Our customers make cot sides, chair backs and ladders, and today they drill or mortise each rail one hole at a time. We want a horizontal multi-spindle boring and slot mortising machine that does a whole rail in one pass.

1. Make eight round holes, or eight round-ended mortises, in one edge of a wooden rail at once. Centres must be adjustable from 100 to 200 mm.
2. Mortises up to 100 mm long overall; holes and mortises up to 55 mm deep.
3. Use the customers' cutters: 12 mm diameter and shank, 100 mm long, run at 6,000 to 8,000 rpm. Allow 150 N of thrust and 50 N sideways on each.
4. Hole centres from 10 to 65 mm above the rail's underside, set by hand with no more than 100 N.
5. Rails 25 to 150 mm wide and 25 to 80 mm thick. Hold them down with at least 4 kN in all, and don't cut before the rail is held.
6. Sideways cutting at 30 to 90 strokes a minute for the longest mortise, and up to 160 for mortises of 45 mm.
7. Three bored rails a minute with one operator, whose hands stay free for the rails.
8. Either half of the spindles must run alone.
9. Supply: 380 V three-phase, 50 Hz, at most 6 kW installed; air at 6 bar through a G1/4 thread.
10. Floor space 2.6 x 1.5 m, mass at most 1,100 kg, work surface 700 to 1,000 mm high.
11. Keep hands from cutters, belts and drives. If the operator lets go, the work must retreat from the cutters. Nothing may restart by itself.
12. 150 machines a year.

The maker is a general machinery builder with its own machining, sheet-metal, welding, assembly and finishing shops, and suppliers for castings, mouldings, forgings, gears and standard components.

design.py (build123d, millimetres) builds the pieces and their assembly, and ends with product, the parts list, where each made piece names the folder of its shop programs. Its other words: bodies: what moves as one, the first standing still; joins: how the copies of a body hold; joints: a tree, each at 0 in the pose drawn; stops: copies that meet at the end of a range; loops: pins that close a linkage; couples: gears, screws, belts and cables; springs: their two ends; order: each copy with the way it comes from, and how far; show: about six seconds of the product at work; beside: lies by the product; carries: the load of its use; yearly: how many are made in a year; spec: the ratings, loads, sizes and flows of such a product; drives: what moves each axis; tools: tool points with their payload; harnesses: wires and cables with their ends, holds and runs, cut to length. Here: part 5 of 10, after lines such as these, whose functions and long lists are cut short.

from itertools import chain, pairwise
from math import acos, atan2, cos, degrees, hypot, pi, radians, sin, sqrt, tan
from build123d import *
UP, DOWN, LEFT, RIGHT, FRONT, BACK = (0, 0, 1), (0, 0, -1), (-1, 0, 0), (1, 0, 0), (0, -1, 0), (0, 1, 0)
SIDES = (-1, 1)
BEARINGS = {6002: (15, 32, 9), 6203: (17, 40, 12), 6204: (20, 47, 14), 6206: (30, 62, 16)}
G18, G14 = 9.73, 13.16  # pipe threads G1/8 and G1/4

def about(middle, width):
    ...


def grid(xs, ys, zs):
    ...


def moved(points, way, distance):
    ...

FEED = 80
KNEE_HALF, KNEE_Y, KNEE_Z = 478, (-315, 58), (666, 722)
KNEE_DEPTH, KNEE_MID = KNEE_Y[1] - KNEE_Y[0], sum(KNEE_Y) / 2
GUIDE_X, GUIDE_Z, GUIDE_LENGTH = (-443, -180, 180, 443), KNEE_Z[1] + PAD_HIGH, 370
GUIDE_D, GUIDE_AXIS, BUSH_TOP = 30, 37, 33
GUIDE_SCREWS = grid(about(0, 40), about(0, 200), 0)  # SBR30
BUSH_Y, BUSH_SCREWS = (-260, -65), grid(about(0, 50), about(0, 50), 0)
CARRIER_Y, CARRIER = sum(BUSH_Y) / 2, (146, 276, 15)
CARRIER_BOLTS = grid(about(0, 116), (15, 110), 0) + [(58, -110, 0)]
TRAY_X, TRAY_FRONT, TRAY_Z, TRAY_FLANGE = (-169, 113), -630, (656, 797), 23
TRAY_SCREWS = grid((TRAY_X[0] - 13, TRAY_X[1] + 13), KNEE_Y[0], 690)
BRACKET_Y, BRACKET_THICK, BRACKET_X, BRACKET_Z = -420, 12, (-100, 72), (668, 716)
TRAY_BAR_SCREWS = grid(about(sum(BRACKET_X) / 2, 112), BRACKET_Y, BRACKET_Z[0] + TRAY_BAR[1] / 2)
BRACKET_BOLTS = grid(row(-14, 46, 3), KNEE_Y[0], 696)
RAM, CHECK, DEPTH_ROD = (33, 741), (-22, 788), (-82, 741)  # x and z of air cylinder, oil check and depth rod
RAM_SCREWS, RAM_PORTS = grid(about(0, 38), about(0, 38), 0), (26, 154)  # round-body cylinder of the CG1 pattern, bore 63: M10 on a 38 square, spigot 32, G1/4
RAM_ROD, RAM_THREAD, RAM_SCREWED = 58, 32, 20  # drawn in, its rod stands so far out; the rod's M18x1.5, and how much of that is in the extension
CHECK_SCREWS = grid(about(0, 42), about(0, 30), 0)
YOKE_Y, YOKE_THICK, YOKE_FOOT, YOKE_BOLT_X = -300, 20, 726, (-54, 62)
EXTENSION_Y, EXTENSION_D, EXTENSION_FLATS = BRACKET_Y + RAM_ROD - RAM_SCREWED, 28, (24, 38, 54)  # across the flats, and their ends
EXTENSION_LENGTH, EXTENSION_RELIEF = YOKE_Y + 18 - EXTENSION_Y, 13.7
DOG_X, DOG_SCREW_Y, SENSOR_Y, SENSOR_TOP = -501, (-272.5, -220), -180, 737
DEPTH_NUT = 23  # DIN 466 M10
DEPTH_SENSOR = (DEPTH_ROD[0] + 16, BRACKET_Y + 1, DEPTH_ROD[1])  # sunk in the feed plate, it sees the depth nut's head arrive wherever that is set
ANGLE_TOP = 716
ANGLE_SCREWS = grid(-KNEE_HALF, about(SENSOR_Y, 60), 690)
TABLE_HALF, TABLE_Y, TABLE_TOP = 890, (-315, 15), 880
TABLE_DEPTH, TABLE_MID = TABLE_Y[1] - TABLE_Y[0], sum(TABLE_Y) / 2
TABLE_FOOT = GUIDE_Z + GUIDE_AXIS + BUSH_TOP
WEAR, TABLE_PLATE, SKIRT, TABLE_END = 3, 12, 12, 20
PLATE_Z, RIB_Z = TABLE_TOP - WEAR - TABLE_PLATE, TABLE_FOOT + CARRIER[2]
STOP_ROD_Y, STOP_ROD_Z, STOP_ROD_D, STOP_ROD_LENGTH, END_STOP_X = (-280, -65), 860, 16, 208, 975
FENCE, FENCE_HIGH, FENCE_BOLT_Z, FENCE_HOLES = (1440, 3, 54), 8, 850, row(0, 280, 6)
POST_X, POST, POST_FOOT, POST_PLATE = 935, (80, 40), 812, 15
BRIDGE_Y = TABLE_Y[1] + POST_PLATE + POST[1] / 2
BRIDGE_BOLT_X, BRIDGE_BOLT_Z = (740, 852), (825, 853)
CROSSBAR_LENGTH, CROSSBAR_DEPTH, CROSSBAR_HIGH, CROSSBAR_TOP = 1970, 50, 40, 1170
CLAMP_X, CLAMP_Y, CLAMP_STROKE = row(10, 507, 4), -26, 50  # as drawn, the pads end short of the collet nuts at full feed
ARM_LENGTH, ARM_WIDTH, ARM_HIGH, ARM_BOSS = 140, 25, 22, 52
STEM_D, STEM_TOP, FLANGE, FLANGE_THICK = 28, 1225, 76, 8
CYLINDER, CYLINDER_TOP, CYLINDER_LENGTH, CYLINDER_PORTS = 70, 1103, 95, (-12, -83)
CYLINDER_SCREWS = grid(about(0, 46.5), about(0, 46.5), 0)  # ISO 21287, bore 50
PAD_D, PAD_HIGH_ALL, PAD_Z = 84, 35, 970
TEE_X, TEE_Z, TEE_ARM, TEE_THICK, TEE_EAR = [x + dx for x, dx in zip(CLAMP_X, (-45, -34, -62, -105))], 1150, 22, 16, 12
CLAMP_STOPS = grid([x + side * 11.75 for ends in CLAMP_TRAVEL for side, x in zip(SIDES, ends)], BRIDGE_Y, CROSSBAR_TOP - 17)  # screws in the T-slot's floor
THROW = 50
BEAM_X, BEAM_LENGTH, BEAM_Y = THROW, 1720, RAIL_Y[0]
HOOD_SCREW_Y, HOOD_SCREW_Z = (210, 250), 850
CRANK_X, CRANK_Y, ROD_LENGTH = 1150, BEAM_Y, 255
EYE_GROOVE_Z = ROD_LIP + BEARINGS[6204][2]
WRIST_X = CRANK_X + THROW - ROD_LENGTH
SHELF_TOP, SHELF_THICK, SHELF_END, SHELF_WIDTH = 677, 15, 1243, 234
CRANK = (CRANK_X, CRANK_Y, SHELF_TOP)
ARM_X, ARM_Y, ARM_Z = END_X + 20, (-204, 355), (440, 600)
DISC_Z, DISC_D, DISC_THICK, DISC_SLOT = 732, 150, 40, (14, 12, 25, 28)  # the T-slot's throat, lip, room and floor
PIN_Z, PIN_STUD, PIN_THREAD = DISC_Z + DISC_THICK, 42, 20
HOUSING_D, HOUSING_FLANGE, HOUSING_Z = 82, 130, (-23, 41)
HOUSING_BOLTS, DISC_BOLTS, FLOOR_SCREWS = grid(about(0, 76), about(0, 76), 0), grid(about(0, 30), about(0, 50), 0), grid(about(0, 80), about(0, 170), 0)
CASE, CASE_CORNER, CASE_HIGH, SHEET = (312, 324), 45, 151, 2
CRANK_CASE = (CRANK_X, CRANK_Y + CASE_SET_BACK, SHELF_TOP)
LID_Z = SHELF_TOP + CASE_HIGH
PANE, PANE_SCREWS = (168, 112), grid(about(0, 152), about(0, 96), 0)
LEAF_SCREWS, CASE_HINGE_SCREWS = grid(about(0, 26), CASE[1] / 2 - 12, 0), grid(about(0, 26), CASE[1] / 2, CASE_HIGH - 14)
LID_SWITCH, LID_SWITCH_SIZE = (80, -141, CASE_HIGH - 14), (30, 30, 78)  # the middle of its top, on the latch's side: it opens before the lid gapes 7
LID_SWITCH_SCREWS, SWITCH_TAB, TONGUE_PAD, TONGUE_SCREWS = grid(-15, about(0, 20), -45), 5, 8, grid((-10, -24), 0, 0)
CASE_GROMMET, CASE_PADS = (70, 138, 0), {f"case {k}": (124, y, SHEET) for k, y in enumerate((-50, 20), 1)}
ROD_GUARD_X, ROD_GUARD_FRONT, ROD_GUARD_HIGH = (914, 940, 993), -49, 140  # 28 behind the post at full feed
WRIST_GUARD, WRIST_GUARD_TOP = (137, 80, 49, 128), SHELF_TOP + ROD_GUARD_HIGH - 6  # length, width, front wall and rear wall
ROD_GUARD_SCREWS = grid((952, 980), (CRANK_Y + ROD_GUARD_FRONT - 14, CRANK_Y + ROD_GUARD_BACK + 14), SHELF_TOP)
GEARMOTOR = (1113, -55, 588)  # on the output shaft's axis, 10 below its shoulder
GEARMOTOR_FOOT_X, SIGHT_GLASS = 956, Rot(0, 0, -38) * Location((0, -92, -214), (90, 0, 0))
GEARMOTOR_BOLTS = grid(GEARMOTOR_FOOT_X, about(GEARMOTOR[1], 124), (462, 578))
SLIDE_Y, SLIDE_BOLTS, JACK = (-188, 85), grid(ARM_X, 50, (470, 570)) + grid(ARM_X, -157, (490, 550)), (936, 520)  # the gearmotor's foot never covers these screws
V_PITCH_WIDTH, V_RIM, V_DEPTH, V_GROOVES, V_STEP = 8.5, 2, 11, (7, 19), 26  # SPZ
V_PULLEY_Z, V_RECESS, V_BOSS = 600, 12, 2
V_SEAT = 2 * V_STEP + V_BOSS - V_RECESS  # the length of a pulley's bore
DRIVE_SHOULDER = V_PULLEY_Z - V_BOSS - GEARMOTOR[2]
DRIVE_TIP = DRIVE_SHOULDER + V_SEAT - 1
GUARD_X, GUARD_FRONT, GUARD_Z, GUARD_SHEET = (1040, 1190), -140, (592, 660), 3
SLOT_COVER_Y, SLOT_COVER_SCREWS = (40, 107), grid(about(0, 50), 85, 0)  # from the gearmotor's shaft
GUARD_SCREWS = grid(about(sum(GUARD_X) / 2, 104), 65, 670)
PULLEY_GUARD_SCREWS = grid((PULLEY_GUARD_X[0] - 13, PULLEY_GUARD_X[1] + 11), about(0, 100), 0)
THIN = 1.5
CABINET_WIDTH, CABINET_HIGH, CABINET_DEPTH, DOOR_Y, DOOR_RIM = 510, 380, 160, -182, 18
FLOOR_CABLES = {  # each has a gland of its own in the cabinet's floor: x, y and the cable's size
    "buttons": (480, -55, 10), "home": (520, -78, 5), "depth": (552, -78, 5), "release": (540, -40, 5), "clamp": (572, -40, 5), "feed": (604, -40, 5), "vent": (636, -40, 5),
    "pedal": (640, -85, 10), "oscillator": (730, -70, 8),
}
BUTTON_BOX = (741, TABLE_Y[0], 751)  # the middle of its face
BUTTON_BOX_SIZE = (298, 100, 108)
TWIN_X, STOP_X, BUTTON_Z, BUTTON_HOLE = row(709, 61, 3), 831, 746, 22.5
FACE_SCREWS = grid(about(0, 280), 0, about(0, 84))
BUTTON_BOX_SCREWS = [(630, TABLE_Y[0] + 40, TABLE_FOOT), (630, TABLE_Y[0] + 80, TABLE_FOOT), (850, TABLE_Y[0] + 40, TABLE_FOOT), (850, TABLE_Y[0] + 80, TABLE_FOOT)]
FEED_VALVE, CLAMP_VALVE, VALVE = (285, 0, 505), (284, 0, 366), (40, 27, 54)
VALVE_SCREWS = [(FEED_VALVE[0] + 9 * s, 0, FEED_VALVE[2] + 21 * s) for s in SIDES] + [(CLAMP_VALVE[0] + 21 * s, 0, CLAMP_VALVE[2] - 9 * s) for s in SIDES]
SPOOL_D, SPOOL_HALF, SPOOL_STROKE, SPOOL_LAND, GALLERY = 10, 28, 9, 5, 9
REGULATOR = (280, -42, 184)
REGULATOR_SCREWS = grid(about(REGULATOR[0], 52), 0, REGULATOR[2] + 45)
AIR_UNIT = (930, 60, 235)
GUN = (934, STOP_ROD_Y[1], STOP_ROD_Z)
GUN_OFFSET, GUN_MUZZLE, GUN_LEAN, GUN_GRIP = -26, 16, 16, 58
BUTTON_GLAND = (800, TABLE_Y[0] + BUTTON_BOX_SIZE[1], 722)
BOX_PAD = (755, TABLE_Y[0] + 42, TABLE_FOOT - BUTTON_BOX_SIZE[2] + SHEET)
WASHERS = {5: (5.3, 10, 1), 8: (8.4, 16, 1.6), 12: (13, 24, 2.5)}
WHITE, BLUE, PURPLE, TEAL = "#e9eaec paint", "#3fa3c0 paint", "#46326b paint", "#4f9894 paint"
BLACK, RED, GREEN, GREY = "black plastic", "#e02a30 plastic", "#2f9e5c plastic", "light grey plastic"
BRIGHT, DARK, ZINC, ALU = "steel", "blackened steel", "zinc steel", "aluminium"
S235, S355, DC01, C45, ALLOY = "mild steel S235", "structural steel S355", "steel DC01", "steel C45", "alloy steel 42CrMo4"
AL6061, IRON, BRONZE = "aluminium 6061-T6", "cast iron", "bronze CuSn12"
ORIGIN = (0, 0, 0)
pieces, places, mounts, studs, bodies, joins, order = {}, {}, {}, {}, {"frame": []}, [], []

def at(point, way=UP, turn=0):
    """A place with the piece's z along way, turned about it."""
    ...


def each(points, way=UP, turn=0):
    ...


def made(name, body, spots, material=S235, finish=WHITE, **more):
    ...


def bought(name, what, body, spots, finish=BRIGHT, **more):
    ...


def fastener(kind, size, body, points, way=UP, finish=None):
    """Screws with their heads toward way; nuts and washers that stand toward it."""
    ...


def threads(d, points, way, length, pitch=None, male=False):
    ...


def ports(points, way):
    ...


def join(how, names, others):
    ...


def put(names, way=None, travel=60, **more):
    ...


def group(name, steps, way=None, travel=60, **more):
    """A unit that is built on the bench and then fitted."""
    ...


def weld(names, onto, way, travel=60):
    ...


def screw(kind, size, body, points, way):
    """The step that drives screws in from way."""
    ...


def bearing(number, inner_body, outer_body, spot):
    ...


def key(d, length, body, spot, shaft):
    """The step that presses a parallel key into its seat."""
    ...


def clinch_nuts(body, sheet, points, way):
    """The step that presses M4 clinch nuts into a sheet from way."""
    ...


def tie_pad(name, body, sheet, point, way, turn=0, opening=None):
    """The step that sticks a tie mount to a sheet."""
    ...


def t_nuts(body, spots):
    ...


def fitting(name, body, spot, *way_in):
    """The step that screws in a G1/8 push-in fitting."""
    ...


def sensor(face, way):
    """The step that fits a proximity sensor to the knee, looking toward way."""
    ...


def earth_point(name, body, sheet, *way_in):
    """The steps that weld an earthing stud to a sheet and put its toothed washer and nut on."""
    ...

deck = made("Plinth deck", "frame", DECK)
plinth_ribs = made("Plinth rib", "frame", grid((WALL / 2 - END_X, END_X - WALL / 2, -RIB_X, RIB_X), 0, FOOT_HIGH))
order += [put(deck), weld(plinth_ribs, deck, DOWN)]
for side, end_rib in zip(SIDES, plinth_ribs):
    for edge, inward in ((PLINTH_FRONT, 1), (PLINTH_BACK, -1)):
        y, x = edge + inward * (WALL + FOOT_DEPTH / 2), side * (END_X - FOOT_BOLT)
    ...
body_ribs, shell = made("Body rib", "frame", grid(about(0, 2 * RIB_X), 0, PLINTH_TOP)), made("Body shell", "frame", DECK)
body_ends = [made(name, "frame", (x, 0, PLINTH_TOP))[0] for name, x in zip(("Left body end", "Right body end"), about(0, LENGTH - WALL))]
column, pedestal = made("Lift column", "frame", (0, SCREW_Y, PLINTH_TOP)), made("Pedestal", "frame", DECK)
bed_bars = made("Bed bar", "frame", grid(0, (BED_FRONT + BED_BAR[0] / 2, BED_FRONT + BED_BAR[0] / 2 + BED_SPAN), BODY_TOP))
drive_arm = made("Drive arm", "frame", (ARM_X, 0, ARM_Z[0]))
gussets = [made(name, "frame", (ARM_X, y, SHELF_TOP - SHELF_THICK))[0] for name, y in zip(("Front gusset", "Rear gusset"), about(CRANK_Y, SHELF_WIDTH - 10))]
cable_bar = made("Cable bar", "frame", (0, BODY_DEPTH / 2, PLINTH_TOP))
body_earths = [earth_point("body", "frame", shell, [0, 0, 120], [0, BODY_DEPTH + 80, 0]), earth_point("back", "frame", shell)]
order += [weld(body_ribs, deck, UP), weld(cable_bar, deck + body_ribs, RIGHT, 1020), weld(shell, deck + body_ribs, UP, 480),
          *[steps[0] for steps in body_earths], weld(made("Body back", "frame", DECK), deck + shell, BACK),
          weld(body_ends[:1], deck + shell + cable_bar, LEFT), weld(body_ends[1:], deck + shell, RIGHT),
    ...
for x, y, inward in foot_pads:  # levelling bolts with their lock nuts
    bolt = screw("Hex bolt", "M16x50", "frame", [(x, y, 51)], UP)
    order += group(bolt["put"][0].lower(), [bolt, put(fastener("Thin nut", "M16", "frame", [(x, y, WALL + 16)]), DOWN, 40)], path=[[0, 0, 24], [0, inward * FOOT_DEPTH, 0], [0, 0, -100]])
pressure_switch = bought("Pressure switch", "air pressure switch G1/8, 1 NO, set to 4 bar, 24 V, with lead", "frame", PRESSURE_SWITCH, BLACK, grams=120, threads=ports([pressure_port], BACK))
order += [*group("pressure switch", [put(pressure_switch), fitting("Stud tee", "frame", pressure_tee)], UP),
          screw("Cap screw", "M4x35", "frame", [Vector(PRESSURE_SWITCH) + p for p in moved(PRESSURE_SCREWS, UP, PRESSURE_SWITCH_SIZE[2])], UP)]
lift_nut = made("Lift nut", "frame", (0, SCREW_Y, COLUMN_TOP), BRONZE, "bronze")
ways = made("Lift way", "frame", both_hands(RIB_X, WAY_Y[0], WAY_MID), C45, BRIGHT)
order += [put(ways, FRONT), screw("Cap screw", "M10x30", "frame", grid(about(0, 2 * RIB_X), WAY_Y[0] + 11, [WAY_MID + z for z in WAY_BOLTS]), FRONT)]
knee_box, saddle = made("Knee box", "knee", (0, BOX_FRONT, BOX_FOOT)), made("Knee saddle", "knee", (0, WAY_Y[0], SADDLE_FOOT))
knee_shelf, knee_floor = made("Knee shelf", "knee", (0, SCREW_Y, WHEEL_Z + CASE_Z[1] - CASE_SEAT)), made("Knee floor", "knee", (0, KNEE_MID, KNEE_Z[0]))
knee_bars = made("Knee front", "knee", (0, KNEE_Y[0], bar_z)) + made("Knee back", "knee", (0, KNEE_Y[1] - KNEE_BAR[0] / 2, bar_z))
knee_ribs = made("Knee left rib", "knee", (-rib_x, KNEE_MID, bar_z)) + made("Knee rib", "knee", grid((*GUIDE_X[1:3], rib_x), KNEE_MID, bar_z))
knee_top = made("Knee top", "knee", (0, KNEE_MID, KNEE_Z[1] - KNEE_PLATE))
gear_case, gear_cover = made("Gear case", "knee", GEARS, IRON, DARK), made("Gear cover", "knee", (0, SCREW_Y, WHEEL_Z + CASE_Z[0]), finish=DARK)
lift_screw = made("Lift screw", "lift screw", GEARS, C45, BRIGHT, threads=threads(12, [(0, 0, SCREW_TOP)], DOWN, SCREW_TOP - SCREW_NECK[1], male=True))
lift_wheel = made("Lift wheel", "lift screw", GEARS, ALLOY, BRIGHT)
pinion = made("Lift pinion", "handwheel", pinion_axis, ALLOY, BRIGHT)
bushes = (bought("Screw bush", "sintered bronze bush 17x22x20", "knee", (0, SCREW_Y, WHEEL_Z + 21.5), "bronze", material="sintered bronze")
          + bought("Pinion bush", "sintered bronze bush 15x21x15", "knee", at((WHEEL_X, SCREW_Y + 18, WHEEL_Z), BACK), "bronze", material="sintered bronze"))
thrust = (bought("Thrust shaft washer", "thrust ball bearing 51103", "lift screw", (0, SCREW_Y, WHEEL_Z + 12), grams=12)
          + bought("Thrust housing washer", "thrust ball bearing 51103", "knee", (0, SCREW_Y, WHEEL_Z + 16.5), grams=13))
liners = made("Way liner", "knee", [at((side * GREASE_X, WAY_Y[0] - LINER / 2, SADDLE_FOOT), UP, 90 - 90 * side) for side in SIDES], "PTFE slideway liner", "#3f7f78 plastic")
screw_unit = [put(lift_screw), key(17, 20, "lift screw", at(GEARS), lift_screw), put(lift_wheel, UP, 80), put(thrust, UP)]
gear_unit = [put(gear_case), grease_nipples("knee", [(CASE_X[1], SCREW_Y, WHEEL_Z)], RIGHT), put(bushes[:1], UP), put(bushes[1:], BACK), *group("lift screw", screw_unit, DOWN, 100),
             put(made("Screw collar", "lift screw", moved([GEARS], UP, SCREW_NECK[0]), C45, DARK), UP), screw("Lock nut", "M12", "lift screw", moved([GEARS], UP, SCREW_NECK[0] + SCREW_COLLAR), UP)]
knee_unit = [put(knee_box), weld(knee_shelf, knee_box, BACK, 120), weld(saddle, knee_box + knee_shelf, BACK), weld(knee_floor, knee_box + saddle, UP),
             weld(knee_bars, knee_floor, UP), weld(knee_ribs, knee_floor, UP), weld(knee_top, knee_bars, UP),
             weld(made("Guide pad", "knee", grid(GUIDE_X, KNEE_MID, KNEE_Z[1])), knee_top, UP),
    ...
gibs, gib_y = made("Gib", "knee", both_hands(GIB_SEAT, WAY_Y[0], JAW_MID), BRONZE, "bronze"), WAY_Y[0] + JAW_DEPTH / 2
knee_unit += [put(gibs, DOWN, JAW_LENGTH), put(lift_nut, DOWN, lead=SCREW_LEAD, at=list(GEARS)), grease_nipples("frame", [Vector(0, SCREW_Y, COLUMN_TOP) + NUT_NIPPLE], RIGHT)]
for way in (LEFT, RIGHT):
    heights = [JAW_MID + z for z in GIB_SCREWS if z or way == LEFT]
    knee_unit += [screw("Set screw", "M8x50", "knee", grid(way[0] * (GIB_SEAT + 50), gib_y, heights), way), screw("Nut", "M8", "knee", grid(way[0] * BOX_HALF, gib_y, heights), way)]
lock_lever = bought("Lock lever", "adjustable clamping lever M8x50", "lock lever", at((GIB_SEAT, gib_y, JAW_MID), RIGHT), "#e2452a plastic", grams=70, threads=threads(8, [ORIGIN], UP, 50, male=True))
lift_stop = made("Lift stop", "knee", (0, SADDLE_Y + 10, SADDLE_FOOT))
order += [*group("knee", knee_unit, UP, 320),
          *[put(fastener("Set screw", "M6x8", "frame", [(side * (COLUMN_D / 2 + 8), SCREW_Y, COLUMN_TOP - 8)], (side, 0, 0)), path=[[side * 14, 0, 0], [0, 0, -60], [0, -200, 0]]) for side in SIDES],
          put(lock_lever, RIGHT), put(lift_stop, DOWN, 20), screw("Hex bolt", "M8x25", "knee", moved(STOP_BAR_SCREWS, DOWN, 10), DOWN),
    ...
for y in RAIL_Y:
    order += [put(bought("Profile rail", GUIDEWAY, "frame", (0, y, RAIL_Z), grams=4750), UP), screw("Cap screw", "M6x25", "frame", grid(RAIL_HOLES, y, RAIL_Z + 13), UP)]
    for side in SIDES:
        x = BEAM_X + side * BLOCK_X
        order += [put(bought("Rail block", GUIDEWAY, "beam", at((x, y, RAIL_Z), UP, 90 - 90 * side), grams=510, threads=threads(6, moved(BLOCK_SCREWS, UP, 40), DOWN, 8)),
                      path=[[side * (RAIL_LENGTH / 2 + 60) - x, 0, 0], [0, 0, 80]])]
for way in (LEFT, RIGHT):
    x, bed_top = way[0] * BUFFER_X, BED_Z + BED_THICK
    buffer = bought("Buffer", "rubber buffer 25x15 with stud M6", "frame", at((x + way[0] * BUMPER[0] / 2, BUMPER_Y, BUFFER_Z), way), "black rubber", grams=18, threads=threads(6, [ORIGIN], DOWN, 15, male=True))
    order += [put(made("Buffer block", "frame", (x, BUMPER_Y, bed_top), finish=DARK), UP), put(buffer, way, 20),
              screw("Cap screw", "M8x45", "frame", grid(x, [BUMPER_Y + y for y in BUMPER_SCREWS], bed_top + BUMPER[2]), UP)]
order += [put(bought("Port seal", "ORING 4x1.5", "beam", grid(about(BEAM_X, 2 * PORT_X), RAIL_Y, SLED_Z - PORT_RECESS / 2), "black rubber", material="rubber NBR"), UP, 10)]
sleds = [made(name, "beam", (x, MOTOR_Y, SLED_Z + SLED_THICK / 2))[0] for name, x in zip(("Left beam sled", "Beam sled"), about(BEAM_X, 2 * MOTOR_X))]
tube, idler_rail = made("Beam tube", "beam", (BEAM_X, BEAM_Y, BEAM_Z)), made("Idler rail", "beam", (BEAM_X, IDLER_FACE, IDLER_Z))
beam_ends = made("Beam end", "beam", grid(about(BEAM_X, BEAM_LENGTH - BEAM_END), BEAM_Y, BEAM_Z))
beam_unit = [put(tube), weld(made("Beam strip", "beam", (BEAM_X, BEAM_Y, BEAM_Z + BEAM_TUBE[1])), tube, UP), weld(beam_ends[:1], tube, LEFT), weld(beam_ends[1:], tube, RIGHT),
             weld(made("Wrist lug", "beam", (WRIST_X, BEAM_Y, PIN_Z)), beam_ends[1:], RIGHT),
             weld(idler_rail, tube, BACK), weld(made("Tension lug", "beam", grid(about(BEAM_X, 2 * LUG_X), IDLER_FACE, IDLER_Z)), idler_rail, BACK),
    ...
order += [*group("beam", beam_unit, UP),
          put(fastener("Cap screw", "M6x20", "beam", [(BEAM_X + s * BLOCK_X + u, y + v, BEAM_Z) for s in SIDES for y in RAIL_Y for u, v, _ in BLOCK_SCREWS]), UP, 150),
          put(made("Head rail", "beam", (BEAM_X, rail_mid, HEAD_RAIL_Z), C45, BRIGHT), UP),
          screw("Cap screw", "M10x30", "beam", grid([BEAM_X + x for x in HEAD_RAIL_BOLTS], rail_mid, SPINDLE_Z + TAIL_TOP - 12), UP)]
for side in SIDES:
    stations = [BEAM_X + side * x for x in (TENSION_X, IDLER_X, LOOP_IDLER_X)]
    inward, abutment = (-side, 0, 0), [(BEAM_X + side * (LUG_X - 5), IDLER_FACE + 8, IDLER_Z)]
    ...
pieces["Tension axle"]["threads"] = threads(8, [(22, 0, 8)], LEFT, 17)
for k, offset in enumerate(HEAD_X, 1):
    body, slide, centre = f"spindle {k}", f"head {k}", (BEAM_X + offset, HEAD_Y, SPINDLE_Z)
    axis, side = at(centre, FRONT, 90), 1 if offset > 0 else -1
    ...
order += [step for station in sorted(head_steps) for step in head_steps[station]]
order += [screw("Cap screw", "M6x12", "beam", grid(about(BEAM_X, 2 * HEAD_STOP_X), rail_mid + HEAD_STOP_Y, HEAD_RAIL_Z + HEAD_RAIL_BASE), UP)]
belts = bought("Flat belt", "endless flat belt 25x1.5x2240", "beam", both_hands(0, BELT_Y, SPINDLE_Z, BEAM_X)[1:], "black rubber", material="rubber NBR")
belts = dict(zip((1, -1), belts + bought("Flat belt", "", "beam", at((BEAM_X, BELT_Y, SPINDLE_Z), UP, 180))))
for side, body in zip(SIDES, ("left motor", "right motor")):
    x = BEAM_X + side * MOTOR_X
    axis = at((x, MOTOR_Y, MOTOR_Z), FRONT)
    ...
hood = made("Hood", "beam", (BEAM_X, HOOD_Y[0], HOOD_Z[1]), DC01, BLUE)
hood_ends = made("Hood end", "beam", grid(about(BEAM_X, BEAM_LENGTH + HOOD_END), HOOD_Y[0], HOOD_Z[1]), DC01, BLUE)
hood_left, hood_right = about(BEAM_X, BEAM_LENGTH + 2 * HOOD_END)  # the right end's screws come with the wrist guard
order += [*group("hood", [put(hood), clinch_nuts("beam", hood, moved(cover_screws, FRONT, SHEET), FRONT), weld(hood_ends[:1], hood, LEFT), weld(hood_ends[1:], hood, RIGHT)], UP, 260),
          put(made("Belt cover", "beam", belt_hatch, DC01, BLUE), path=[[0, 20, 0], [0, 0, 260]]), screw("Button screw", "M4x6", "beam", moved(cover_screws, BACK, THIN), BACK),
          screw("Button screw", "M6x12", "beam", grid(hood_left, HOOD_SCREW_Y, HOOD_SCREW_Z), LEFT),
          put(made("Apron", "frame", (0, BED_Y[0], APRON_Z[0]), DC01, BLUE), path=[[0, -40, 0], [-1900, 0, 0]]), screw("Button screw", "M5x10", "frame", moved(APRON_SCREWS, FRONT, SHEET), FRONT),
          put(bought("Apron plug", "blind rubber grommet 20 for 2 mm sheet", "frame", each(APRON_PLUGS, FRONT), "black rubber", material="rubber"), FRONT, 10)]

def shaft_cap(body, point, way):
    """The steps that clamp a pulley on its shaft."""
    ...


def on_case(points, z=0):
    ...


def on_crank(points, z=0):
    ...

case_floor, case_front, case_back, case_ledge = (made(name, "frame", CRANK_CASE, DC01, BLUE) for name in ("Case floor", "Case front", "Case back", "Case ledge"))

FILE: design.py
switch_seat, case_grommet = on_case([LID_SWITCH, CASE_GROMMET])
lid_switch = bought("Lid switch", "tongue-operated safety switch, 2 NC, positive opening, with lead", "frame", switch_seat, RED, grams=90)
case_unit = [put(case_back), clinch_nuts("frame", case_back, on_case(moved(CASE_HINGE_SCREWS, FRONT, SHEET)), FRONT), weld(case_floor, case_back, FRONT),
             weld(case_front, case_floor + case_back, FRONT), weld(case_ledge, case_front, FRONT), weld(made("Switch tab", "frame", switch_seat, finish=BLUE), case_front, BACK),
             *[tie_pad(name, "frame", case_floor, *on_case([point]), UP, 90) for name, point in CASE_PADS.items()],
             put(lid_switch, LEFT), screw("Cap screw", "M4x35", "frame", [Vector(switch_seat) + p for p in LID_SWITCH_SCREWS], LEFT)]
crank_housing, crank_shaft = made("Crank housing", "frame", CRANK, IRON, DARK), made("Crank shaft", "crank", CRANK, C45, BRIGHT)
lower, upper = (bearing(6206, "crank", "frame", (CRANK_X, CRANK_Y, SHELF_TOP + z)) for z in (HOUSING_Z[0], HOUSING_Z[1] - BEARINGS[6206][2]))
join("press", [lower[1], upper[1]], crank_housing)
join("press", [lower[0], upper[0]], crank_shaft)
crank_pulley = made("Crank pulley", "crank", (CRANK_X, CRANK_Y, V_PULLEY_Z), IRON, DARK)
disc, rim_x = made("Crank disc", "crank", (CRANK_X, CRANK_Y, PIN_Z), C45, DARK), CRANK_X + DISC_D / 2 - 5
crank_pin = made("Crank pin", "crank pin", (CRANK_X + THROW, CRANK_Y, PIN_Z), ALLOY, DARK, threads=threads(12, [(0, 0, PIN_STUD)], DOWN, PIN_THREAD, male=True) + threads(8, [(-10, 0, -20)], RIGHT, 20))
order += [*group("crank case", case_unit, UP), screw("Button screw", "M6x12", "frame", on_crank(FLOOR_SCREWS, SHEET), UP),
          put(bought("Case grommet", "rubber grommet 16x12 for 2 mm sheet", "frame", case_grommet, "black rubber", material="rubber"), UP, 10),
          *group("crank bearings", [put(crank_housing), put(lower, DOWN), put(made("Crank spacer", "crank", (CRANK_X, CRANK_Y, SHELF_TOP + HOUSING_Z[0] + BEARINGS[6206][2]), C45, BRIGHT), UP), put(upper, UP)], UP, 200),
          screw("Cap screw", "M10x25", "frame", on_crank(HOUSING_BOLTS, 14), UP),
          put(crank_shaft, UP, 250), key(24, 32, "crank", at((CRANK_X, CRANK_Y, V_PULLEY_Z + V_RECESS + V_SEAT / 2)), crank_shaft), put(crank_pulley, DOWN),
          *shaft_cap("crank", (CRANK_X, CRANK_Y, V_PULLEY_Z + V_RECESS), DOWN)]
keeper_unit = [put(made("Screw keeper", "crank", (rim_x, CRANK_Y, PIN_Z - 20), finish=DARK)), setting_screw := screw("Hex bolt", "M8x100", "throw screw", [(rim_x + 6, CRANK_Y, PIN_Z - 20)], RIGHT),
               put(fastener("Lock nut", "M8", "throw screw", [(rim_x - 0.1, CRANK_Y, PIN_Z - 20)], LEFT), LEFT, 100), put(crank_pin, LEFT, 100)]
disc_unit = [put(disc), *group("setting screw", keeper_unit, RIGHT, 110), screw("Cap screw", "M6x16", "crank", grid(rim_x + 6, about(CRANK_Y, 40), PIN_Z - 20), RIGHT)]
rod = made("Connecting rod", "rod", (CRANK_X + THROW, CRANK_Y, PIN_Z + 4), C45, DARK)
rod_unit, rod_ends = [put(rod)], (("crank pin", CRANK_X + THROW), ("beam", WRIST_X))
for body, x in rod_ends:
    eye, sleeve = bearing(6204, body, "rod", (x, CRANK_Y, PIN_Z + 7)), made("Pin sleeve", body, (x, CRANK_Y, PIN_Z), C45, BRIGHT)
    join("press", eye[1:], rod)
    join("press", eye[:1], sleeve)
    circlip = bought("Eye circlip", "circlip DIN 472 47x1.75", "rod", (x, CRANK_Y, PIN_Z + 4 + EYE_GROOVE_Z), DARK, material="spring steel", flexible=True)
    join("snap", circlip, rod)
    rod_unit += [put(eye, UP), put(circlip, UP, 20), put(sleeve, DOWN)]
rod_guard, rod_guard_back = (made(name, "frame", (ROD_GUARD_X[2], CRANK_Y, SHELF_TOP), DC01) for name in ("Rod guard", "Rod guard back"))
order += [*group("crank disc", disc_unit, UP, 150), screw("Cap screw", "M8x40", "crank", on_crank(DISC_BOLTS, PIN_Z - 11 - SHELF_TOP), UP),
          *group("rod", rod_unit, UP, 100), put([made("Pin cap", body, (x, CRANK_Y, PIN_Z + 21), C45, DARK)[0] for body, x in rod_ends], UP),
          screw("Lock nut", "M12", "pin nut", [(CRANK_X + THROW, CRANK_Y, PIN_Z + 25)], UP), screw("Hex bolt", "M12x45", "beam", [(WRIST_X, CRANK_Y, PIN_Z + 25)], UP),
          put(made("Wrist guard", "beam", (hood_right, BEAM_Y, WRIST_GUARD_TOP), DC01, BLUE), UP, 180), screw("Button screw", "M6x12", "beam", grid(hood_right + SHEET, HOOD_SCREW_Y, HOOD_SCREW_Z), RIGHT),
          *group("rod guard", [put(rod_guard), weld(rod_guard_back, rod_guard, DOWN)], UP, 160), screw("Button screw", "M6x12", "frame", moved(ROD_GUARD_SCREWS, UP, SHEET), UP)]

# ---- Gearmotor, V-belts, guard and lid
VARIATOR = "geared motor 0.75 kW 380 V with variator, 40 to 200 rpm, 28 N m"
SPEED_CRANK = (GEARMOTOR[0] + 122, GEARMOTOR[1], GEARMOTOR[2] - 190)
gearmotor = bought("Gearmotor", VARIATOR, "frame", GEARMOTOR, PURPLE, grams=34000) + bought("Gearmotor shaft", VARIATOR, "gearmotor", GEARMOTOR, grams=420, threads=threads(10, [(0, 0, DRIVE_TIP)], DOWN, 24))
speed_parts = (bought("Speed dial", VARIATOR, "frame", Location((GEARMOTOR[0] + 107, GEARMOTOR[1], GEARMOTOR[2] - 146 - 37 * 20 / 52), (0, degrees(atan2(20, 52)), 0)), BLACK, grams=60)
               + bought("Speed crank", VARIATOR, "speed crank", SPEED_CRANK, BLACK, grams=80)
               + bought("Sight glass rim", VARIATOR, "frame", Pos(GEARMOTOR) * SIGHT_GLASS, ALU, grams=8) + bought("Sight glass", VARIATOR, "frame", Pos(GEARMOTOR) * SIGHT_GLASS, "#4a3418 plastic", grams=2)
               + bought("Rating plate", VARIATOR, "frame", Pos(GEARMOTOR) * Pos(76.5, 0, -392), ALU, grams=10))
drive_pulley = made("Drive pulley", "gearmotor", at((*GEARMOTOR[:2], V_PULLEY_Z + 2 * V_STEP), DOWN), IRON, DARK)
belt_guard = made("Belt guard", "frame", (sum(GUARD_X) / 2, GUARD_SCREWS[0][1], GUARD_Z[1]), DC01, BLUE)
guard_origin = Vector(*GEARMOTOR[:2], GUARD_Z[0])
guard_floor = made("Guard floor", "frame", guard_origin, DC01, BLUE)
guard_pads = bought("Guard pad", "FOOT 10x4", "frame", [guard_origin + p for p in grid(about(0, 50), 0, 0)], "black rubber")  # the guard rests on the gearmotor
join("glue", guard_pads, guard_floor)
guard_unit = [put(guard_floor), clinch_nuts("frame", guard_floor, [guard_origin + p for p in moved(SLOT_COVER_SCREWS, UP, SHEET)], UP), weld(belt_guard, guard_floor, UP, 80), put(guard_pads, DOWN, 10)]
belt_turn = degrees(atan2(CRANK_Y - GEARMOTOR[1], CRANK_X - GEARMOTOR[0]))
v_belts = bought("V belt", "V-belt XPZ 887", "frame", each(grid(*GEARMOTOR[:2], [V_PULLEY_Z + z for z in V_GROOVES]), UP, belt_turn), "black rubber", material="rubber CR")
order += [put(made("Motor slide", "frame", (ARM_X, 0, JACK[1])), RIGHT), screw("Cap screw", "M10x40", "frame", moved(SLIDE_BOLTS, RIGHT, GEARMOTOR_FOOT_X - ARM_X - 12), RIGHT),
          screw("Washer", "M12", "frame", [(JACK[0], ARM_Y[0] - 12, JACK[1])], FRONT), screw("Hex bolt", "M12x55", "frame", [(JACK[0], ARM_Y[0] - 14.5, JACK[1])], FRONT),
          *group("gearmotor", [put(gearmotor + speed_parts), key(24, 32, "gearmotor", Pos(GEARMOTOR) * Pos(0, 0, DRIVE_SHOULDER + V_SEAT / 2), gearmotor[1:]), put(drive_pulley, UP),
                               *shaft_cap("gearmotor", (*GEARMOTOR[:2], V_PULLEY_Z - V_BOSS + V_SEAT), UP)], RIGHT, 100),
          screw("Hex bolt", "M10x35", "frame", moved(GEARMOTOR_BOLTS, RIGHT, 16), RIGHT), *[put([belt], in_place="wound") for belt in v_belts],
          *group("belt guard", guard_unit, FRONT, 220),
          screw("Cap screw", "M5x12", "frame", moved(GUARD_SCREWS, FRONT, GUARD_SHEET), FRONT), screw("Nut", "M5", "frame", moved(GUARD_SCREWS, BACK, SHEET), BACK),
          put(made("Slot cover", "frame", guard_origin, DC01, BLUE), path=[[0, 0, -1], [200, 0, 0]]),
          put(fastener("Button screw", "M4x8", "frame", [guard_origin + p for p in moved(SLOT_COVER_SCREWS, DOWN, SHEET)], DOWN), path=[[0, 0, -16], [200, 0, 0]]),
          put(made("Pulley guard", "frame", CRANK, DC01), path=[[0, 0, -74], [0, 380, 0]]),
          screw("Button screw", "M6x12", "frame", on_crank(PULLEY_GUARD_SCREWS, -SHELF_THICK - THIN), DOWN)]
LID_PIVOT, LATCH_PIVOT = on_case([(0, CASE[1] / 2 + 6, 7), (0, -CASE[1] / 2 - 7, -38)], CASE_HIGH)
lid = made("Case lid", "lid", (*CRANK_CASE[:2], LID_Z), DC01, BLUE)
lid_hinge = (bought("Lid hinge", "torque hinge 40, 4 N m", "frame", LID_PIVOT, BLACK, grams=30)
             + bought("Lid hinge leaf", "torque hinge 40, 4 N m", "lid", LID_PIVOT, BLACK, grams=25))
lid_latch = (bought("Lid latch", "over-centre hook latch 18x50", "frame", LATCH_PIVOT, ZINC, grams=15, threads=threads(4, grid(0, 7, (10, 24)), FRONT, 6))
             + bought("Lid latch hook", "over-centre hook latch 18x50", "lid latch", LATCH_PIVOT, "chrome", grams=15))
tongue_seat = Vector(*switch_seat[:2], LID_Z - TONGUE_PAD)
lid_unit = [put(lid), clinch_nuts("lid", lid, on_case(PANE_SCREWS + LEAF_SCREWS, CASE_HIGH), DOWN), weld(made("Tongue pad", "lid", tongue_seat, finish=BLUE), lid, DOWN),
            put(bought("Switch tongue", "angled tongue of the safety switch", "lid", tongue_seat, material="stainless steel 304"), DOWN),
            screw("Button screw", "M4x8", "lid", [tongue_seat + p for p in moved(TONGUE_SCREWS, DOWN, 2)], DOWN),
            put(made("Lid pane", "lid", (*CRANK_CASE[:2], LID_Z + 3), "PC", "clear"), UP), screw("Button screw", "M4x10", "lid", on_case(PANE_SCREWS, CASE_HIGH + 6), UP),
            put(lid_hinge, BACK), screw("Button screw", "M4x10", "lid", on_case(LEAF_SCREWS, CASE_HIGH + 7), UP)]
order += [put(lid_latch, FRONT), screw("Button screw", "M4x6", "frame", on_case(grid(0, SHEET - CASE[1] / 2, (CASE_HIGH - 14, CASE_HIGH - 28))), BACK),
          *group("lid", lid_unit, path=[[0, 5, 0], [0, 0, 60]]), screw("Button screw", "M4x10", "frame", on_case(moved(CASE_HINGE_SCREWS, BACK, 5)), BACK)]

# ---- Table guides
BUSHING = "open linear ball bushing unit 30"
for x in GUIDE_X:
    order += [put(bought("Round guide", "supported round guide shaft SBR30 x 370", "knee", (x, KNEE_MID, GUIDE_Z), "chrome", grams=2750), UP),
              screw("Cap screw", "M6x16", "knee", [(x + u, KNEE_MID + v, GUIDE_Z + 7) for u, v, _ in GUIDE_SCREWS], UP)]
    for y in BUSH_Y[::-1]:
        centre = (x, y, GUIDE_Z + GUIDE_AXIS)
        order += [put(bought("Guide block", BUSHING, "table", centre, ALU, grams=390, threads=threads(8, moved(BUSH_SCREWS, UP, BUSH_TOP), DOWN, 14))
                      + bought("Ball bushing", BUSHING, "table", centre, DARK, grams=240), FRONT, 320)]
    order += [put(made("Carrier", "table", (x, CARRIER_Y, TABLE_FOOT), finish=DARK), UP),
              screw("Cap screw", "M8x25", "table", [(x + u, y + v, RIB_Z) for y in BUSH_Y for u, v, _ in BUSH_SCREWS], UP)]

# ---- Table, its fence and its home sensor
table_plate, yoke_y = made("Table plate", "table", (0, TABLE_MID, PLATE_Z)), YOKE_Y + YOKE_THICK / 2
skirts = made("Front skirt", "table", (0, TABLE_Y[0] + SKIRT / 2, TABLE_FOOT)) + made("Rear skirt", "table", (0, TABLE_Y[1] - SKIRT / 2, TABLE_FOOT))
wear_sheet = made("Wear sheet", "table", (0, TABLE_MID, TABLE_TOP - WEAR), "phenolic laminate", "#5c565b plastic")
yoke = made("Feed yoke", "table", (0, YOKE_Y, YOKE_FOOT), finish=DARK,
            threads=[t for (x, z), d, pitch in ((RAM, 16, 1.5), (CHECK, 12, None), (DEPTH_ROD, 10, None)) for t in threads(d, [(x, 0, z - YOKE_FOOT)], BACK, YOKE_THICK, pitch)])
join("glue", wear_sheet, table_plate)
table_unit = [put(table_plate), weld(made("Table rib", "table", grid([x + dx for x in GUIDE_X for dx in about(0, 116)], TABLE_MID, RIB_Z)), table_plate, DOWN),
              weld(made("Yoke pad", "table", (0, yoke_y, RIB_Z)) + made("Box hanger", "table", grid((630, 850), TABLE_Y[0] + 60, TABLE_FOOT)), table_plate, DOWN), weld(skirts, table_plate, DOWN, 80),
              *[weld(made(name, "table", (way[0] * (TABLE_HALF - TABLE_END / 2), TABLE_MID, TABLE_FOOT)), table_plate + skirts, way) for name, way in (("Left table end", LEFT), ("Right table end", RIGHT))],
              put(wear_sheet, UP), put(yoke, DOWN), screw("Cap screw", "M10x100", "table", grid(YOKE_BOLT_X, yoke_y, YOKE_FOOT + 12), DOWN)]
FENCE_SEAT, fence_bolts = (0, TABLE_Y[1], FENCE_BOLT_Z), grid(FENCE_HOLES, TABLE_Y[1] + FENCE[1], FENCE_BOLT_Z)
fence, fence_washers = made("Fence", "fence", FENCE_SEAT, AL6061, ALU), fastener("Washer", "M8", "table", fence_bolts, BACK)
table_unit += [put(fence, BACK), put(fence_washers, BACK, 20), screw("Hex bolt", "M8x20", "table", moved(fence_bolts, BACK, WASHERS[8][2]), BACK)]
switch_unit = [put(made("Sensor angle", "knee", (-KNEE_HALF, SENSOR_Y, ANGLE_TOP))), sensor((DOG_X, SENSOR_Y, SENSOR_TOP), UP),
               screw("Thin nut", "M12x1", "knee", [(DOG_X, SENSOR_Y, ANGLE_TOP)], UP), put(fastener("Thin nut", "M12x1", "knee", [(DOG_X, SENSOR_Y, ANGLE_TOP - 4)], DOWN), DOWN, 32)]
order += [*group("table", table_unit, UP, 150),
          put(fastener("Hex bolt", "M10x30", "table", [(x + u, CARRIER_Y + v, TABLE_FOOT) for x in GUIDE_X for u, v, _ in CARRIER_BOLTS], DOWN), path=[[0, 0, -32], [0, -TABLE_DEPTH, 0]]),
          put(made("Switch dog", "table", (DOG_X, DOG_SCREW_Y[0], TABLE_FOOT)), LEFT), screw("Cap screw", "M6x65", "table", grid(DOG_X, DOG_SCREW_Y, SENSOR_TOP + 16), DOWN),
          *group("home sensor", switch_unit, LEFT), screw("Cap screw", "M6x12", "knee", moved(ANGLE_SCREWS, LEFT, 4), LEFT)]

# ---- Feed unit and its tray. Both rods are screwed fast in the yoke, so the bracket's faces and its seat on the knee, whose seams are bevelled, are milled after welding
AIR_RAM, OIL_CHECK = "round-body air cylinder 63 x 80, CG1 pattern, double acting", "hydraulic check cylinder 36 x 80 with throttle and compensator"
ram_axis, check_axis = (at((x, BRACKET_Y, z), FRONT) for x, z in (RAM, CHECK))
feed_plate = made("Feed plate", "knee", (0, BRACKET_Y, BRACKET_Z[0]), threads=threads(12, [(DEPTH_SENSOR[0], 0, DEPTH_SENSOR[2] - BRACKET_Z[0])], BACK, BRACKET_THICK, 1))
webs = made("Feed web", "knee", grid((BRACKET_X[0] + 10, BRACKET_X[1] - 10), (BRACKET_Y + KNEE_Y[0]) / 2, BRACKET_Z[0]))
ram = (bought("Feed cylinder", AIR_RAM, "knee", ram_axis, ALU, grams=1100, threads=threads(10, RAM_SCREWS, UP, 16) + threads(G14, grid(33, 0, RAM_PORTS), LEFT, 9, 1.337))
       + bought("Feed piston", AIR_RAM, "table", ram_axis, "chrome", grams=750, threads=threads(18, [(0, 0, -RAM_ROD)], UP, RAM_THREAD, 1.5, True)))
check = (bought("Oil check", OIL_CHECK, "knee", check_axis, ALU, grams=1300, threads=threads(5, CHECK_SCREWS, UP, 12))
         + bought("Check piston", OIL_CHECK, "table", check_axis, "chrome", grams=380, threads=threads(12, [(0, 0, BRACKET_Y - YOKE_Y - 18)], UP, 30, male=True)))
feed_unit = [put(feed_plate), weld(webs, feed_plate, BACK), weld(made("Feed foot", "knee", (0, KNEE_Y[0], BRACKET_Z[0])), webs, BACK)]
order += [*group("feed bracket", feed_unit, FRONT), screw("Hex bolt", "M10x25", "knee", moved(BRACKET_BOLTS, FRONT, BRACKET_THICK), FRONT),
          sensor(DEPTH_SENSOR, FRONT), put(fastener("Thin nut", "M12x1", "knee", [(DEPTH_SENSOR[0], BRACKET_Y + BRACKET_THICK, DEPTH_SENSOR[2])], BACK), BACK, 32)]
rod_end = (RAM[0], EXTENSION_Y, RAM[1])
extension = [put(bought("Rod nut", "rod end nut M18x1.5", "table", at(rod_end, FRONT), ZINC, material=C45, threads=threads(18, [ORIGIN], UP, 9, 1.5)), BACK, 40),
             put(made("Rod extension", "table", at(rod_end, BACK), C45, DARK,
                      threads=threads(18, [ORIGIN], UP, RAM_SCREWED + 3, 1.5) + threads(16, [(0, 0, EXTENSION_LENGTH)], DOWN, RAM_THREAD - 3, 1.5, True)), BACK, 40)]
for unit, extended, (x, z), pattern, size, nut in ((ram, extension, RAM, RAM_SCREWS, "M10x25", "M16x1.5"), (check, [], CHECK, CHECK_SCREWS, "M5x20", "M12")):
    order += [*group(unit[0].lower(), [put(unit), *extended, put(fastener("Thin nut", nut, "table", [(x, YOKE_Y, z)], FRONT), BACK, 40)], FRONT, 160),
              *[put(fastener("Cap screw", size, "knee", [(x + u, BRACKET_Y + BRACKET_THICK, z + v) for u, v, _ in pattern if u * side > 0], BACK),
                    path=[[0, 27, 0], [side * 8, 0, 0], [0, 0, 200]]) for side in SIDES]]
ram_ports = [at((RAM[0] + 33, BRACKET_Y - z, RAM[1]), RIGHT, turn) for z, turn in zip(RAM_PORTS, (55, 65))]
depth_nuts = [bought("Knurled nut", "DIN466 M10", body, at((DEPTH_ROD[0], BRACKET_Y - FEED - DEPTH_NUT, DEPTH_ROD[1]), way), DARK)[0] for body, way in (("depth nut", BACK), ("depth lock nut", FRONT))]
tray = made("Tray", "knee", (0, KNEE_Y[0], TRAY_Z[0]), DC01, BLUE)
order += [*[put(bought("Large elbow", "push-in elbow G1/4 x 8", "knee", port, BLACK, grams=20, threads=threads(G14, [ORIGIN], DOWN, 8, 1.337, True)), RIGHT, 12) for port in ram_ports],
          put(fastener("Thin nut", "M10", "table", [(DEPTH_ROD[0], YOKE_Y, DEPTH_ROD[1])], FRONT), path=[[0, -40, 0], [0, 0, 160]]),
          put(fastener("Threaded rod", "M10x280", "table", [(DEPTH_ROD[0], YOKE_Y + 18, DEPTH_ROD[1])], BACK), FRONT, 160),
          put(depth_nuts[:1], FRONT, 70), put(depth_nuts[1:], FRONT),
          *group("tray", [put(tray), weld(made("Tray front", "knee", (0, TRAY_FRONT, TRAY_Z[0]), DC01, BLUE), tray, FRONT),
                          weld(made("Tray bar", "knee", (0, BRACKET_Y, BRACKET_Z[0]), finish=BLUE), tray, DOWN)], FRONT, 320),
          screw("Cap screw", "M6x12", "knee", moved(TRAY_SCREWS, FRONT, SHEET), FRONT), screw("Cap screw", "M8x20", "knee", moved(TRAY_BAR_SCREWS, BACK, BRACKET_THICK), BACK)]

# ---- Bridge and clamps
AIR_CLAMP = "compact air cylinder 50 x 50, double acting"
crossbar, posts = made("Crossbar", "table", (0, BRIDGE_Y, CROSSBAR_TOP), S355), made("Post", "table", grid(about(0, 2 * POST_X), BRIDGE_Y, POST_FOOT), S355)
post_feet = made("Post foot", "table", [at((x, y, sum(BRIDGE_BOLT_Z) / 2), UP, turn) for x, y, turn in ((-POST_X, TABLE_Y[1] + POST_PLATE, 180), (POST_X, TABLE_Y[1], 0))])
clamp_nuts = [t_nuts(f"slider {k}", (x, BRIDGE_Y, CROSSBAR_TOP - 9))[0] for k, x in enumerate(CLAMP_X, 1)]
order += [*group("bridge", [put(crossbar), weld(posts, crossbar, DOWN), *[weld([foot], [post], FRONT) for foot, post in zip(post_feet, posts)]], UP, 200),
          put(fastener("Hex bolt", "M10x25", "table", grid([s * x for s in SIDES for x in BRIDGE_BOLT_X], TABLE_Y[1] + POST_PLATE, BRIDGE_BOLT_Z), BACK), path=[[0, 27, 0], [0, 0, -130], [0, -450, 0]]),
          put(clamp_nuts, LEFT, CROSSBAR_LENGTH), put(fastener("Cap screw", "M5x12", "table", CLAMP_STOPS), UP, 32)]
clamps, clamp_ports, clamp_washers, unions = {}, [], [], []
TEE_Y = [BRIDGE_Y + CROSSBAR_DEPTH / 2 + TEE_THICK * k for k in (0.5, 1.5)]
for k, (x, tee_x) in enumerate(zip(CLAMP_X, TEE_X), 1):
    body, stem, slide, slider, top = f"clamp {k}", f"stem {k}", f"arm {k}", f"slider {k}", (x, CLAMP_Y, CYLINDER_TOP)
    flange = made("Clamp flange", stem, top, finish="chrome")
    clamps[body] = (bought("Clamp cylinder", AIR_CLAMP, stem, top, ALU, grams=620, threads=threads(8, CYLINDER_SCREWS, DOWN, 16) + ports(grid(-CYLINDER / 2, 0, CYLINDER_PORTS), RIGHT))
                    + bought("Clamp piston", AIR_CLAMP, body, top, "chrome", grams=210, threads=threads(12, [(0, 0, PAD_Z + PAD_HIGH_ALL - CYLINDER_TOP)], DOWN, 22, 1.25, True)))
    clamp_ports.append([at((x - CYLINDER / 2, CLAMP_Y, CYLINDER_TOP + z), LEFT, turn) for z, turn in zip(CYLINDER_PORTS, (-20, -42) if k == 1 else (0, -18))])
    insert = made("Pad insert", body, (x, CLAMP_Y, PAD_Z), finish=ZINC, threads=threads(12, [(0, 0, PAD_HIGH_ALL)], DOWN, 23, 1.25))
    pad = made("Clamp pad", body, (x, CLAMP_Y, PAD_Z), "rubber PU", RED)
    join("overmould", pad, insert)
    clamp = [put(flange), weld(made("Clamp stem", stem, top, finish="chrome"), flange, UP), put(clamps[body], DOWN),
             screw("Cap screw", "M8x20", stem, [(x + u, CLAMP_Y + v, CYLINDER_TOP + FLANGE_THICK) for u, v, _ in CYLINDER_SCREWS], UP),
             *group(f"pad {k}", [put(insert), put(pad, DOWN)], DOWN),
             *[fitting("Elbow", stem, port) for port in clamp_ports[-1]], put(made("Clamp arm", slide, (x, CLAMP_Y, CROSSBAR_TOP), C45, "chrome"), UP, 70),
             put(bought("Set screw M10x12", "cup point set screw DIN 916 M10x12", slide, at((x, CLAMP_Y - STEM_D / 2 - 11.97, CROSSBAR_TOP + ARM_HIGH / 2), FRONT), DARK,
                        material=ALLOY, threads=threads(10, [ORIGIN], DOWN, 12, male=True)), FRONT, 14)]
    union = "Union tee" if k > 1 else "Union elbow"
    unions.append(bought(union, f"push-in {union.lower()} 8", "table", grid(tee_x, TEE_Y, TEE_Z), BLACK, grams=16))
    clamp_washers += fastener("Washer", "M8", slider, [(x, BRIDGE_Y, CROSSBAR_TOP + ARM_HIGH)])
    order += [*group(body, clamp, FRONT, 160), put(clamp_washers[-1:], UP, 20),
              screw("Hex bolt", "M8x35", slider, [(x, BRIDGE_Y, CROSSBAR_TOP + ARM_HIGH + 1.6)], UP),
              *[put([copy], BACK) for copy in unions[-1]],
              screw("Cap screw", "M4x40", "table", [(tee_x, TEE_Y[1] + TEE_THICK / 2, TEE_Z - TEE_EAR)], BACK)]

# ---- End stop and blow gun
stop_rods = made("Stop rod", "table", each(grid(TABLE_HALF, STOP_ROD_Y, STOP_ROD_Z), RIGHT), C45, "chrome", threads=threads(10, [(0, 0, -16)], UP, 13, male=True))

pieces["Right table end"]["threads"] = threads(10, grid(TABLE_END / 2, [y - TABLE_MID for y in STOP_ROD_Y], STOP_ROD_Z - TABLE_FOOT), LEFT, TABLE_END)
gun_axis = Location(GUN, (0, -GUN_LEAN, 0))
gun = (bought("Blow gun", "air blow gun", "table", gun_axis, RED, grams=100) + bought("Gun nozzle", "air blow gun", "table", gun_axis * Pos(0, GUN_MUZZLE, 66), "chrome", grams=10)
       + bought("Gun tail", "air blow gun", "table", gun_axis * Pos(0, GUN_OFFSET, -GUN_GRIP), "brass", grams=6))
join("rests", gun[:1], stop_rods[1:])
order += [put(stop_rods, RIGHT), put(made("End stop", "end stop", (END_STOP_X, sum(STOP_ROD_Y) / 2, STOP_ROD_Z), AL6061, ALU), RIGHT, 140),
          stop_screw := screw("Cap screw", "M6x20", "stop screw", [(END_STOP_X + 6, STOP_ROD_Y[1], STOP_ROD_Z + STOP_ROD_D / 2 + 19.97)], UP), put(gun, UP, 80)]


# ---- Button box
def button(what, body, point, sheet, bezel, *caps, contacts=("Contact block", "contact block 1 NO, 24 V")):
    """The steps that fit a 22 mm device: its head from the front, its contact block from behind."""
    head = bought(bezel, what, body, at(point, FRONT), "chrome", grams=20, threads=threads(22, [ORIGIN], DOWN, 16, 1, True))
    for name, cap_body, finish, offset in caps:
        head += bought(name, what, cap_body, at(point, FRONT) * Pos(*offset), finish, grams=5)
    back = bought(*contacts, body, at(moved([point], BACK, sheet)[0], BACK), BLACK, grams=30, threads=threads(22, [ORIGIN], UP, 17, 1))
    return [put(head, FRONT, 30), put(back, BACK, 30)]


def gland(cable, body, point, way, sheet=None):
    """The steps that fit an M16 gland, with a nut if it sits in sheet."""
    steps = [put(bought(f"Gland for {cable}", f"cable gland M16x1.5 for {cable} mm", body, at(point, way), BLACK, grams=9, threads=threads(16, [ORIGIN], DOWN, 8, 1.5, True)), way, 12)]
    if sheet:
        inward = tuple(-w for w in way)
        steps += [put(bought("Gland nut", "gland locknut M16x1.5", body, at(moved([point], inward, sheet)[0], inward), BLACK, grams=2, threads=threads(16, [ORIGIN], UP, 5, 1.5)),
                      path=[[40 * w for w in inward], [0, -CABINET_DEPTH, 0]])]
    return steps


button_box, box_floor = made("Button box", "table", BUTTON_BOX, DC01), made("Button box floor", "table", (*BUTTON_BOX[:2], TABLE_FOOT - BUTTON_BOX_SIZE[2]), DC01)
box_unit = [put(button_box), clinch_nuts("table", button_box, [Vector(BUTTON_BOX) + p for p in moved(FACE_SCREWS, BACK, 2 * SHEET)], BACK),
            weld(made("Button box roof", "table", (*BUTTON_BOX[:2], TABLE_FOOT - SHEET), DC01), button_box, UP),
            weld(box_floor, button_box, DOWN), *(box_gland := gland(FLOOR_CABLES["buttons"][2], "table", BUTTON_GLAND, BACK, SHEET)), tie_pad("box floor", "table", box_floor, BOX_PAD, UP, opening=FRONT),
            *earth_point("box", "table", box_floor, [0, -BUTTON_BOX_SIZE[1], 0])]
face_unit = [put(made("Button plate", "table", BUTTON_BOX, DC01))]
for x in TWIN_X:
    face_unit += button("twin push button 22 mm, start and stop", "table", (x, TABLE_Y[0], BUTTON_Z), SHEET, "Twin bezel", ("Start key", "table", GREEN, (0, 15, 8)), ("Stop key", "table", RED, (0, -15, 8)),
                        contacts=("Twin contacts", "contact block, NC from 1 to 2 and NO from 2 to 3, 24 V"))
face_unit += button("emergency stop button 22 mm, mushroom 40", "table", (STOP_X, TABLE_Y[0], BUTTON_Z), SHEET, "Stop bezel", ("Stop mushroom", "stop button", RED, ORIGIN),
                    contacts=("Stop contacts", "contact block 2 NC, positive opening, 24 V"))
order += [*group("button box", box_unit, FRONT, 150), screw("Cap screw", "M6x12", "table", moved(BUTTON_BOX_SCREWS, DOWN, SHEET), DOWN)]

# ---- Valves and air service
FEED_SOLENOID, CLAMP_SOLENOID = "twin 3/2 solenoid valve G1/8, one normally closed and one normally open, spring return, two coils 24 V 3 W", "5/2 impulse solenoid valve G1/8 with detent, two coils 24 V 3 W"
valve_y, feed_seat, clamp_seat = -VALVE[1] / 2, Location(FEED_VALVE), Location(CLAMP_VALVE, (0, 90, 0))
valve_ports = ports(grid(-VALVE[0] / 2, valve_y, about(0, 24)), RIGHT) + ports([(VALVE[0] / 2, valve_y, 0)], LEFT)
upper_end, lower_end = Pos(0, 0, VALVE[2] / 2), Location((0, 0, -VALVE[2] / 2), (0, 180, 0))
feed_ports = [at((FEED_VALVE[0] - VALVE[0] / 2, valve_y, z), LEFT, turn) for z, turn in zip(about(FEED_VALVE[2], 24), (-90, -80))]
feed_inlet = at((FEED_VALVE[0] + VALVE[0] / 2, valve_y, FEED_VALVE[2]), RIGHT, -35)
clamp_outlets = [at((x, valve_y, CLAMP_VALVE[2] + VALVE[0] / 2), UP, turn) for x, turn in zip(about(CLAMP_VALVE[0], 24), (-42, -12))]
clamp_inlet = at((CLAMP_VALVE[0], valve_y, CLAMP_VALVE[2] - VALVE[0] / 2), DOWN, 165)
regulator_out, regulator_in = at(moved([REGULATOR], LEFT, 20)[0], LEFT), at(moved([REGULATOR], RIGHT, 20)[0], RIGHT, 130)
supply_tee = at(moved([AIR_UNIT], FRONT, 20)[0], FRONT, 90)
feed_spools = [bought("Feed spool", FEED_SOLENOID, body, feed_seat * Location((0, valve_y, -SPOOL_STROKE / 2), (0, turn, 0)), ALU, grams=3)[0] for body, turn in (("feed valve", 0), ("vent valve", 180))]
clamp_spool = bought("Clamp spool", CLAMP_SOLENOID, "clamp valve", clamp_seat * Pos(0, valve_y, SPOOL_STROKE / 2), ALU, grams=6)
order += [put(bought("Feed valve", FEED_SOLENOID, "frame", feed_seat, ALU, grams=160, threads=valve_ports) + feed_spools
              + bought("Feed coil", FEED_SOLENOID, "frame", [feed_seat * upper_end, feed_seat * lower_end], BLACK, grams=90), FRONT),
          put(bought("Clamp valve", CLAMP_SOLENOID, "frame", clamp_seat, ALU, grams=160, threads=valve_ports) + clamp_spool
              + bought("Clamp coil", CLAMP_SOLENOID, "frame", [clamp_seat * upper_end, clamp_seat * lower_end], BLACK, grams=90), FRONT),
          screw("Cap screw", "M4x35", "frame", moved(VALVE_SCREWS, FRONT, VALVE[1]), FRONT),
          put(bought("Regulator", "air pressure regulator G1/8 with check valve and bracket", "frame", REGULATOR, BLACK, grams=220,
                     threads=[t for way in (LEFT, RIGHT, FRONT) for t in ports(moved([ORIGIN], way, 12), way)]), FRONT),
          screw("Button screw", "M5x10", "frame", moved(REGULATOR_SCREWS, FRONT, 2), FRONT)]
AIR_SERVICE = "air service unit G1/4: slide valve, filter regulator, lubricator"
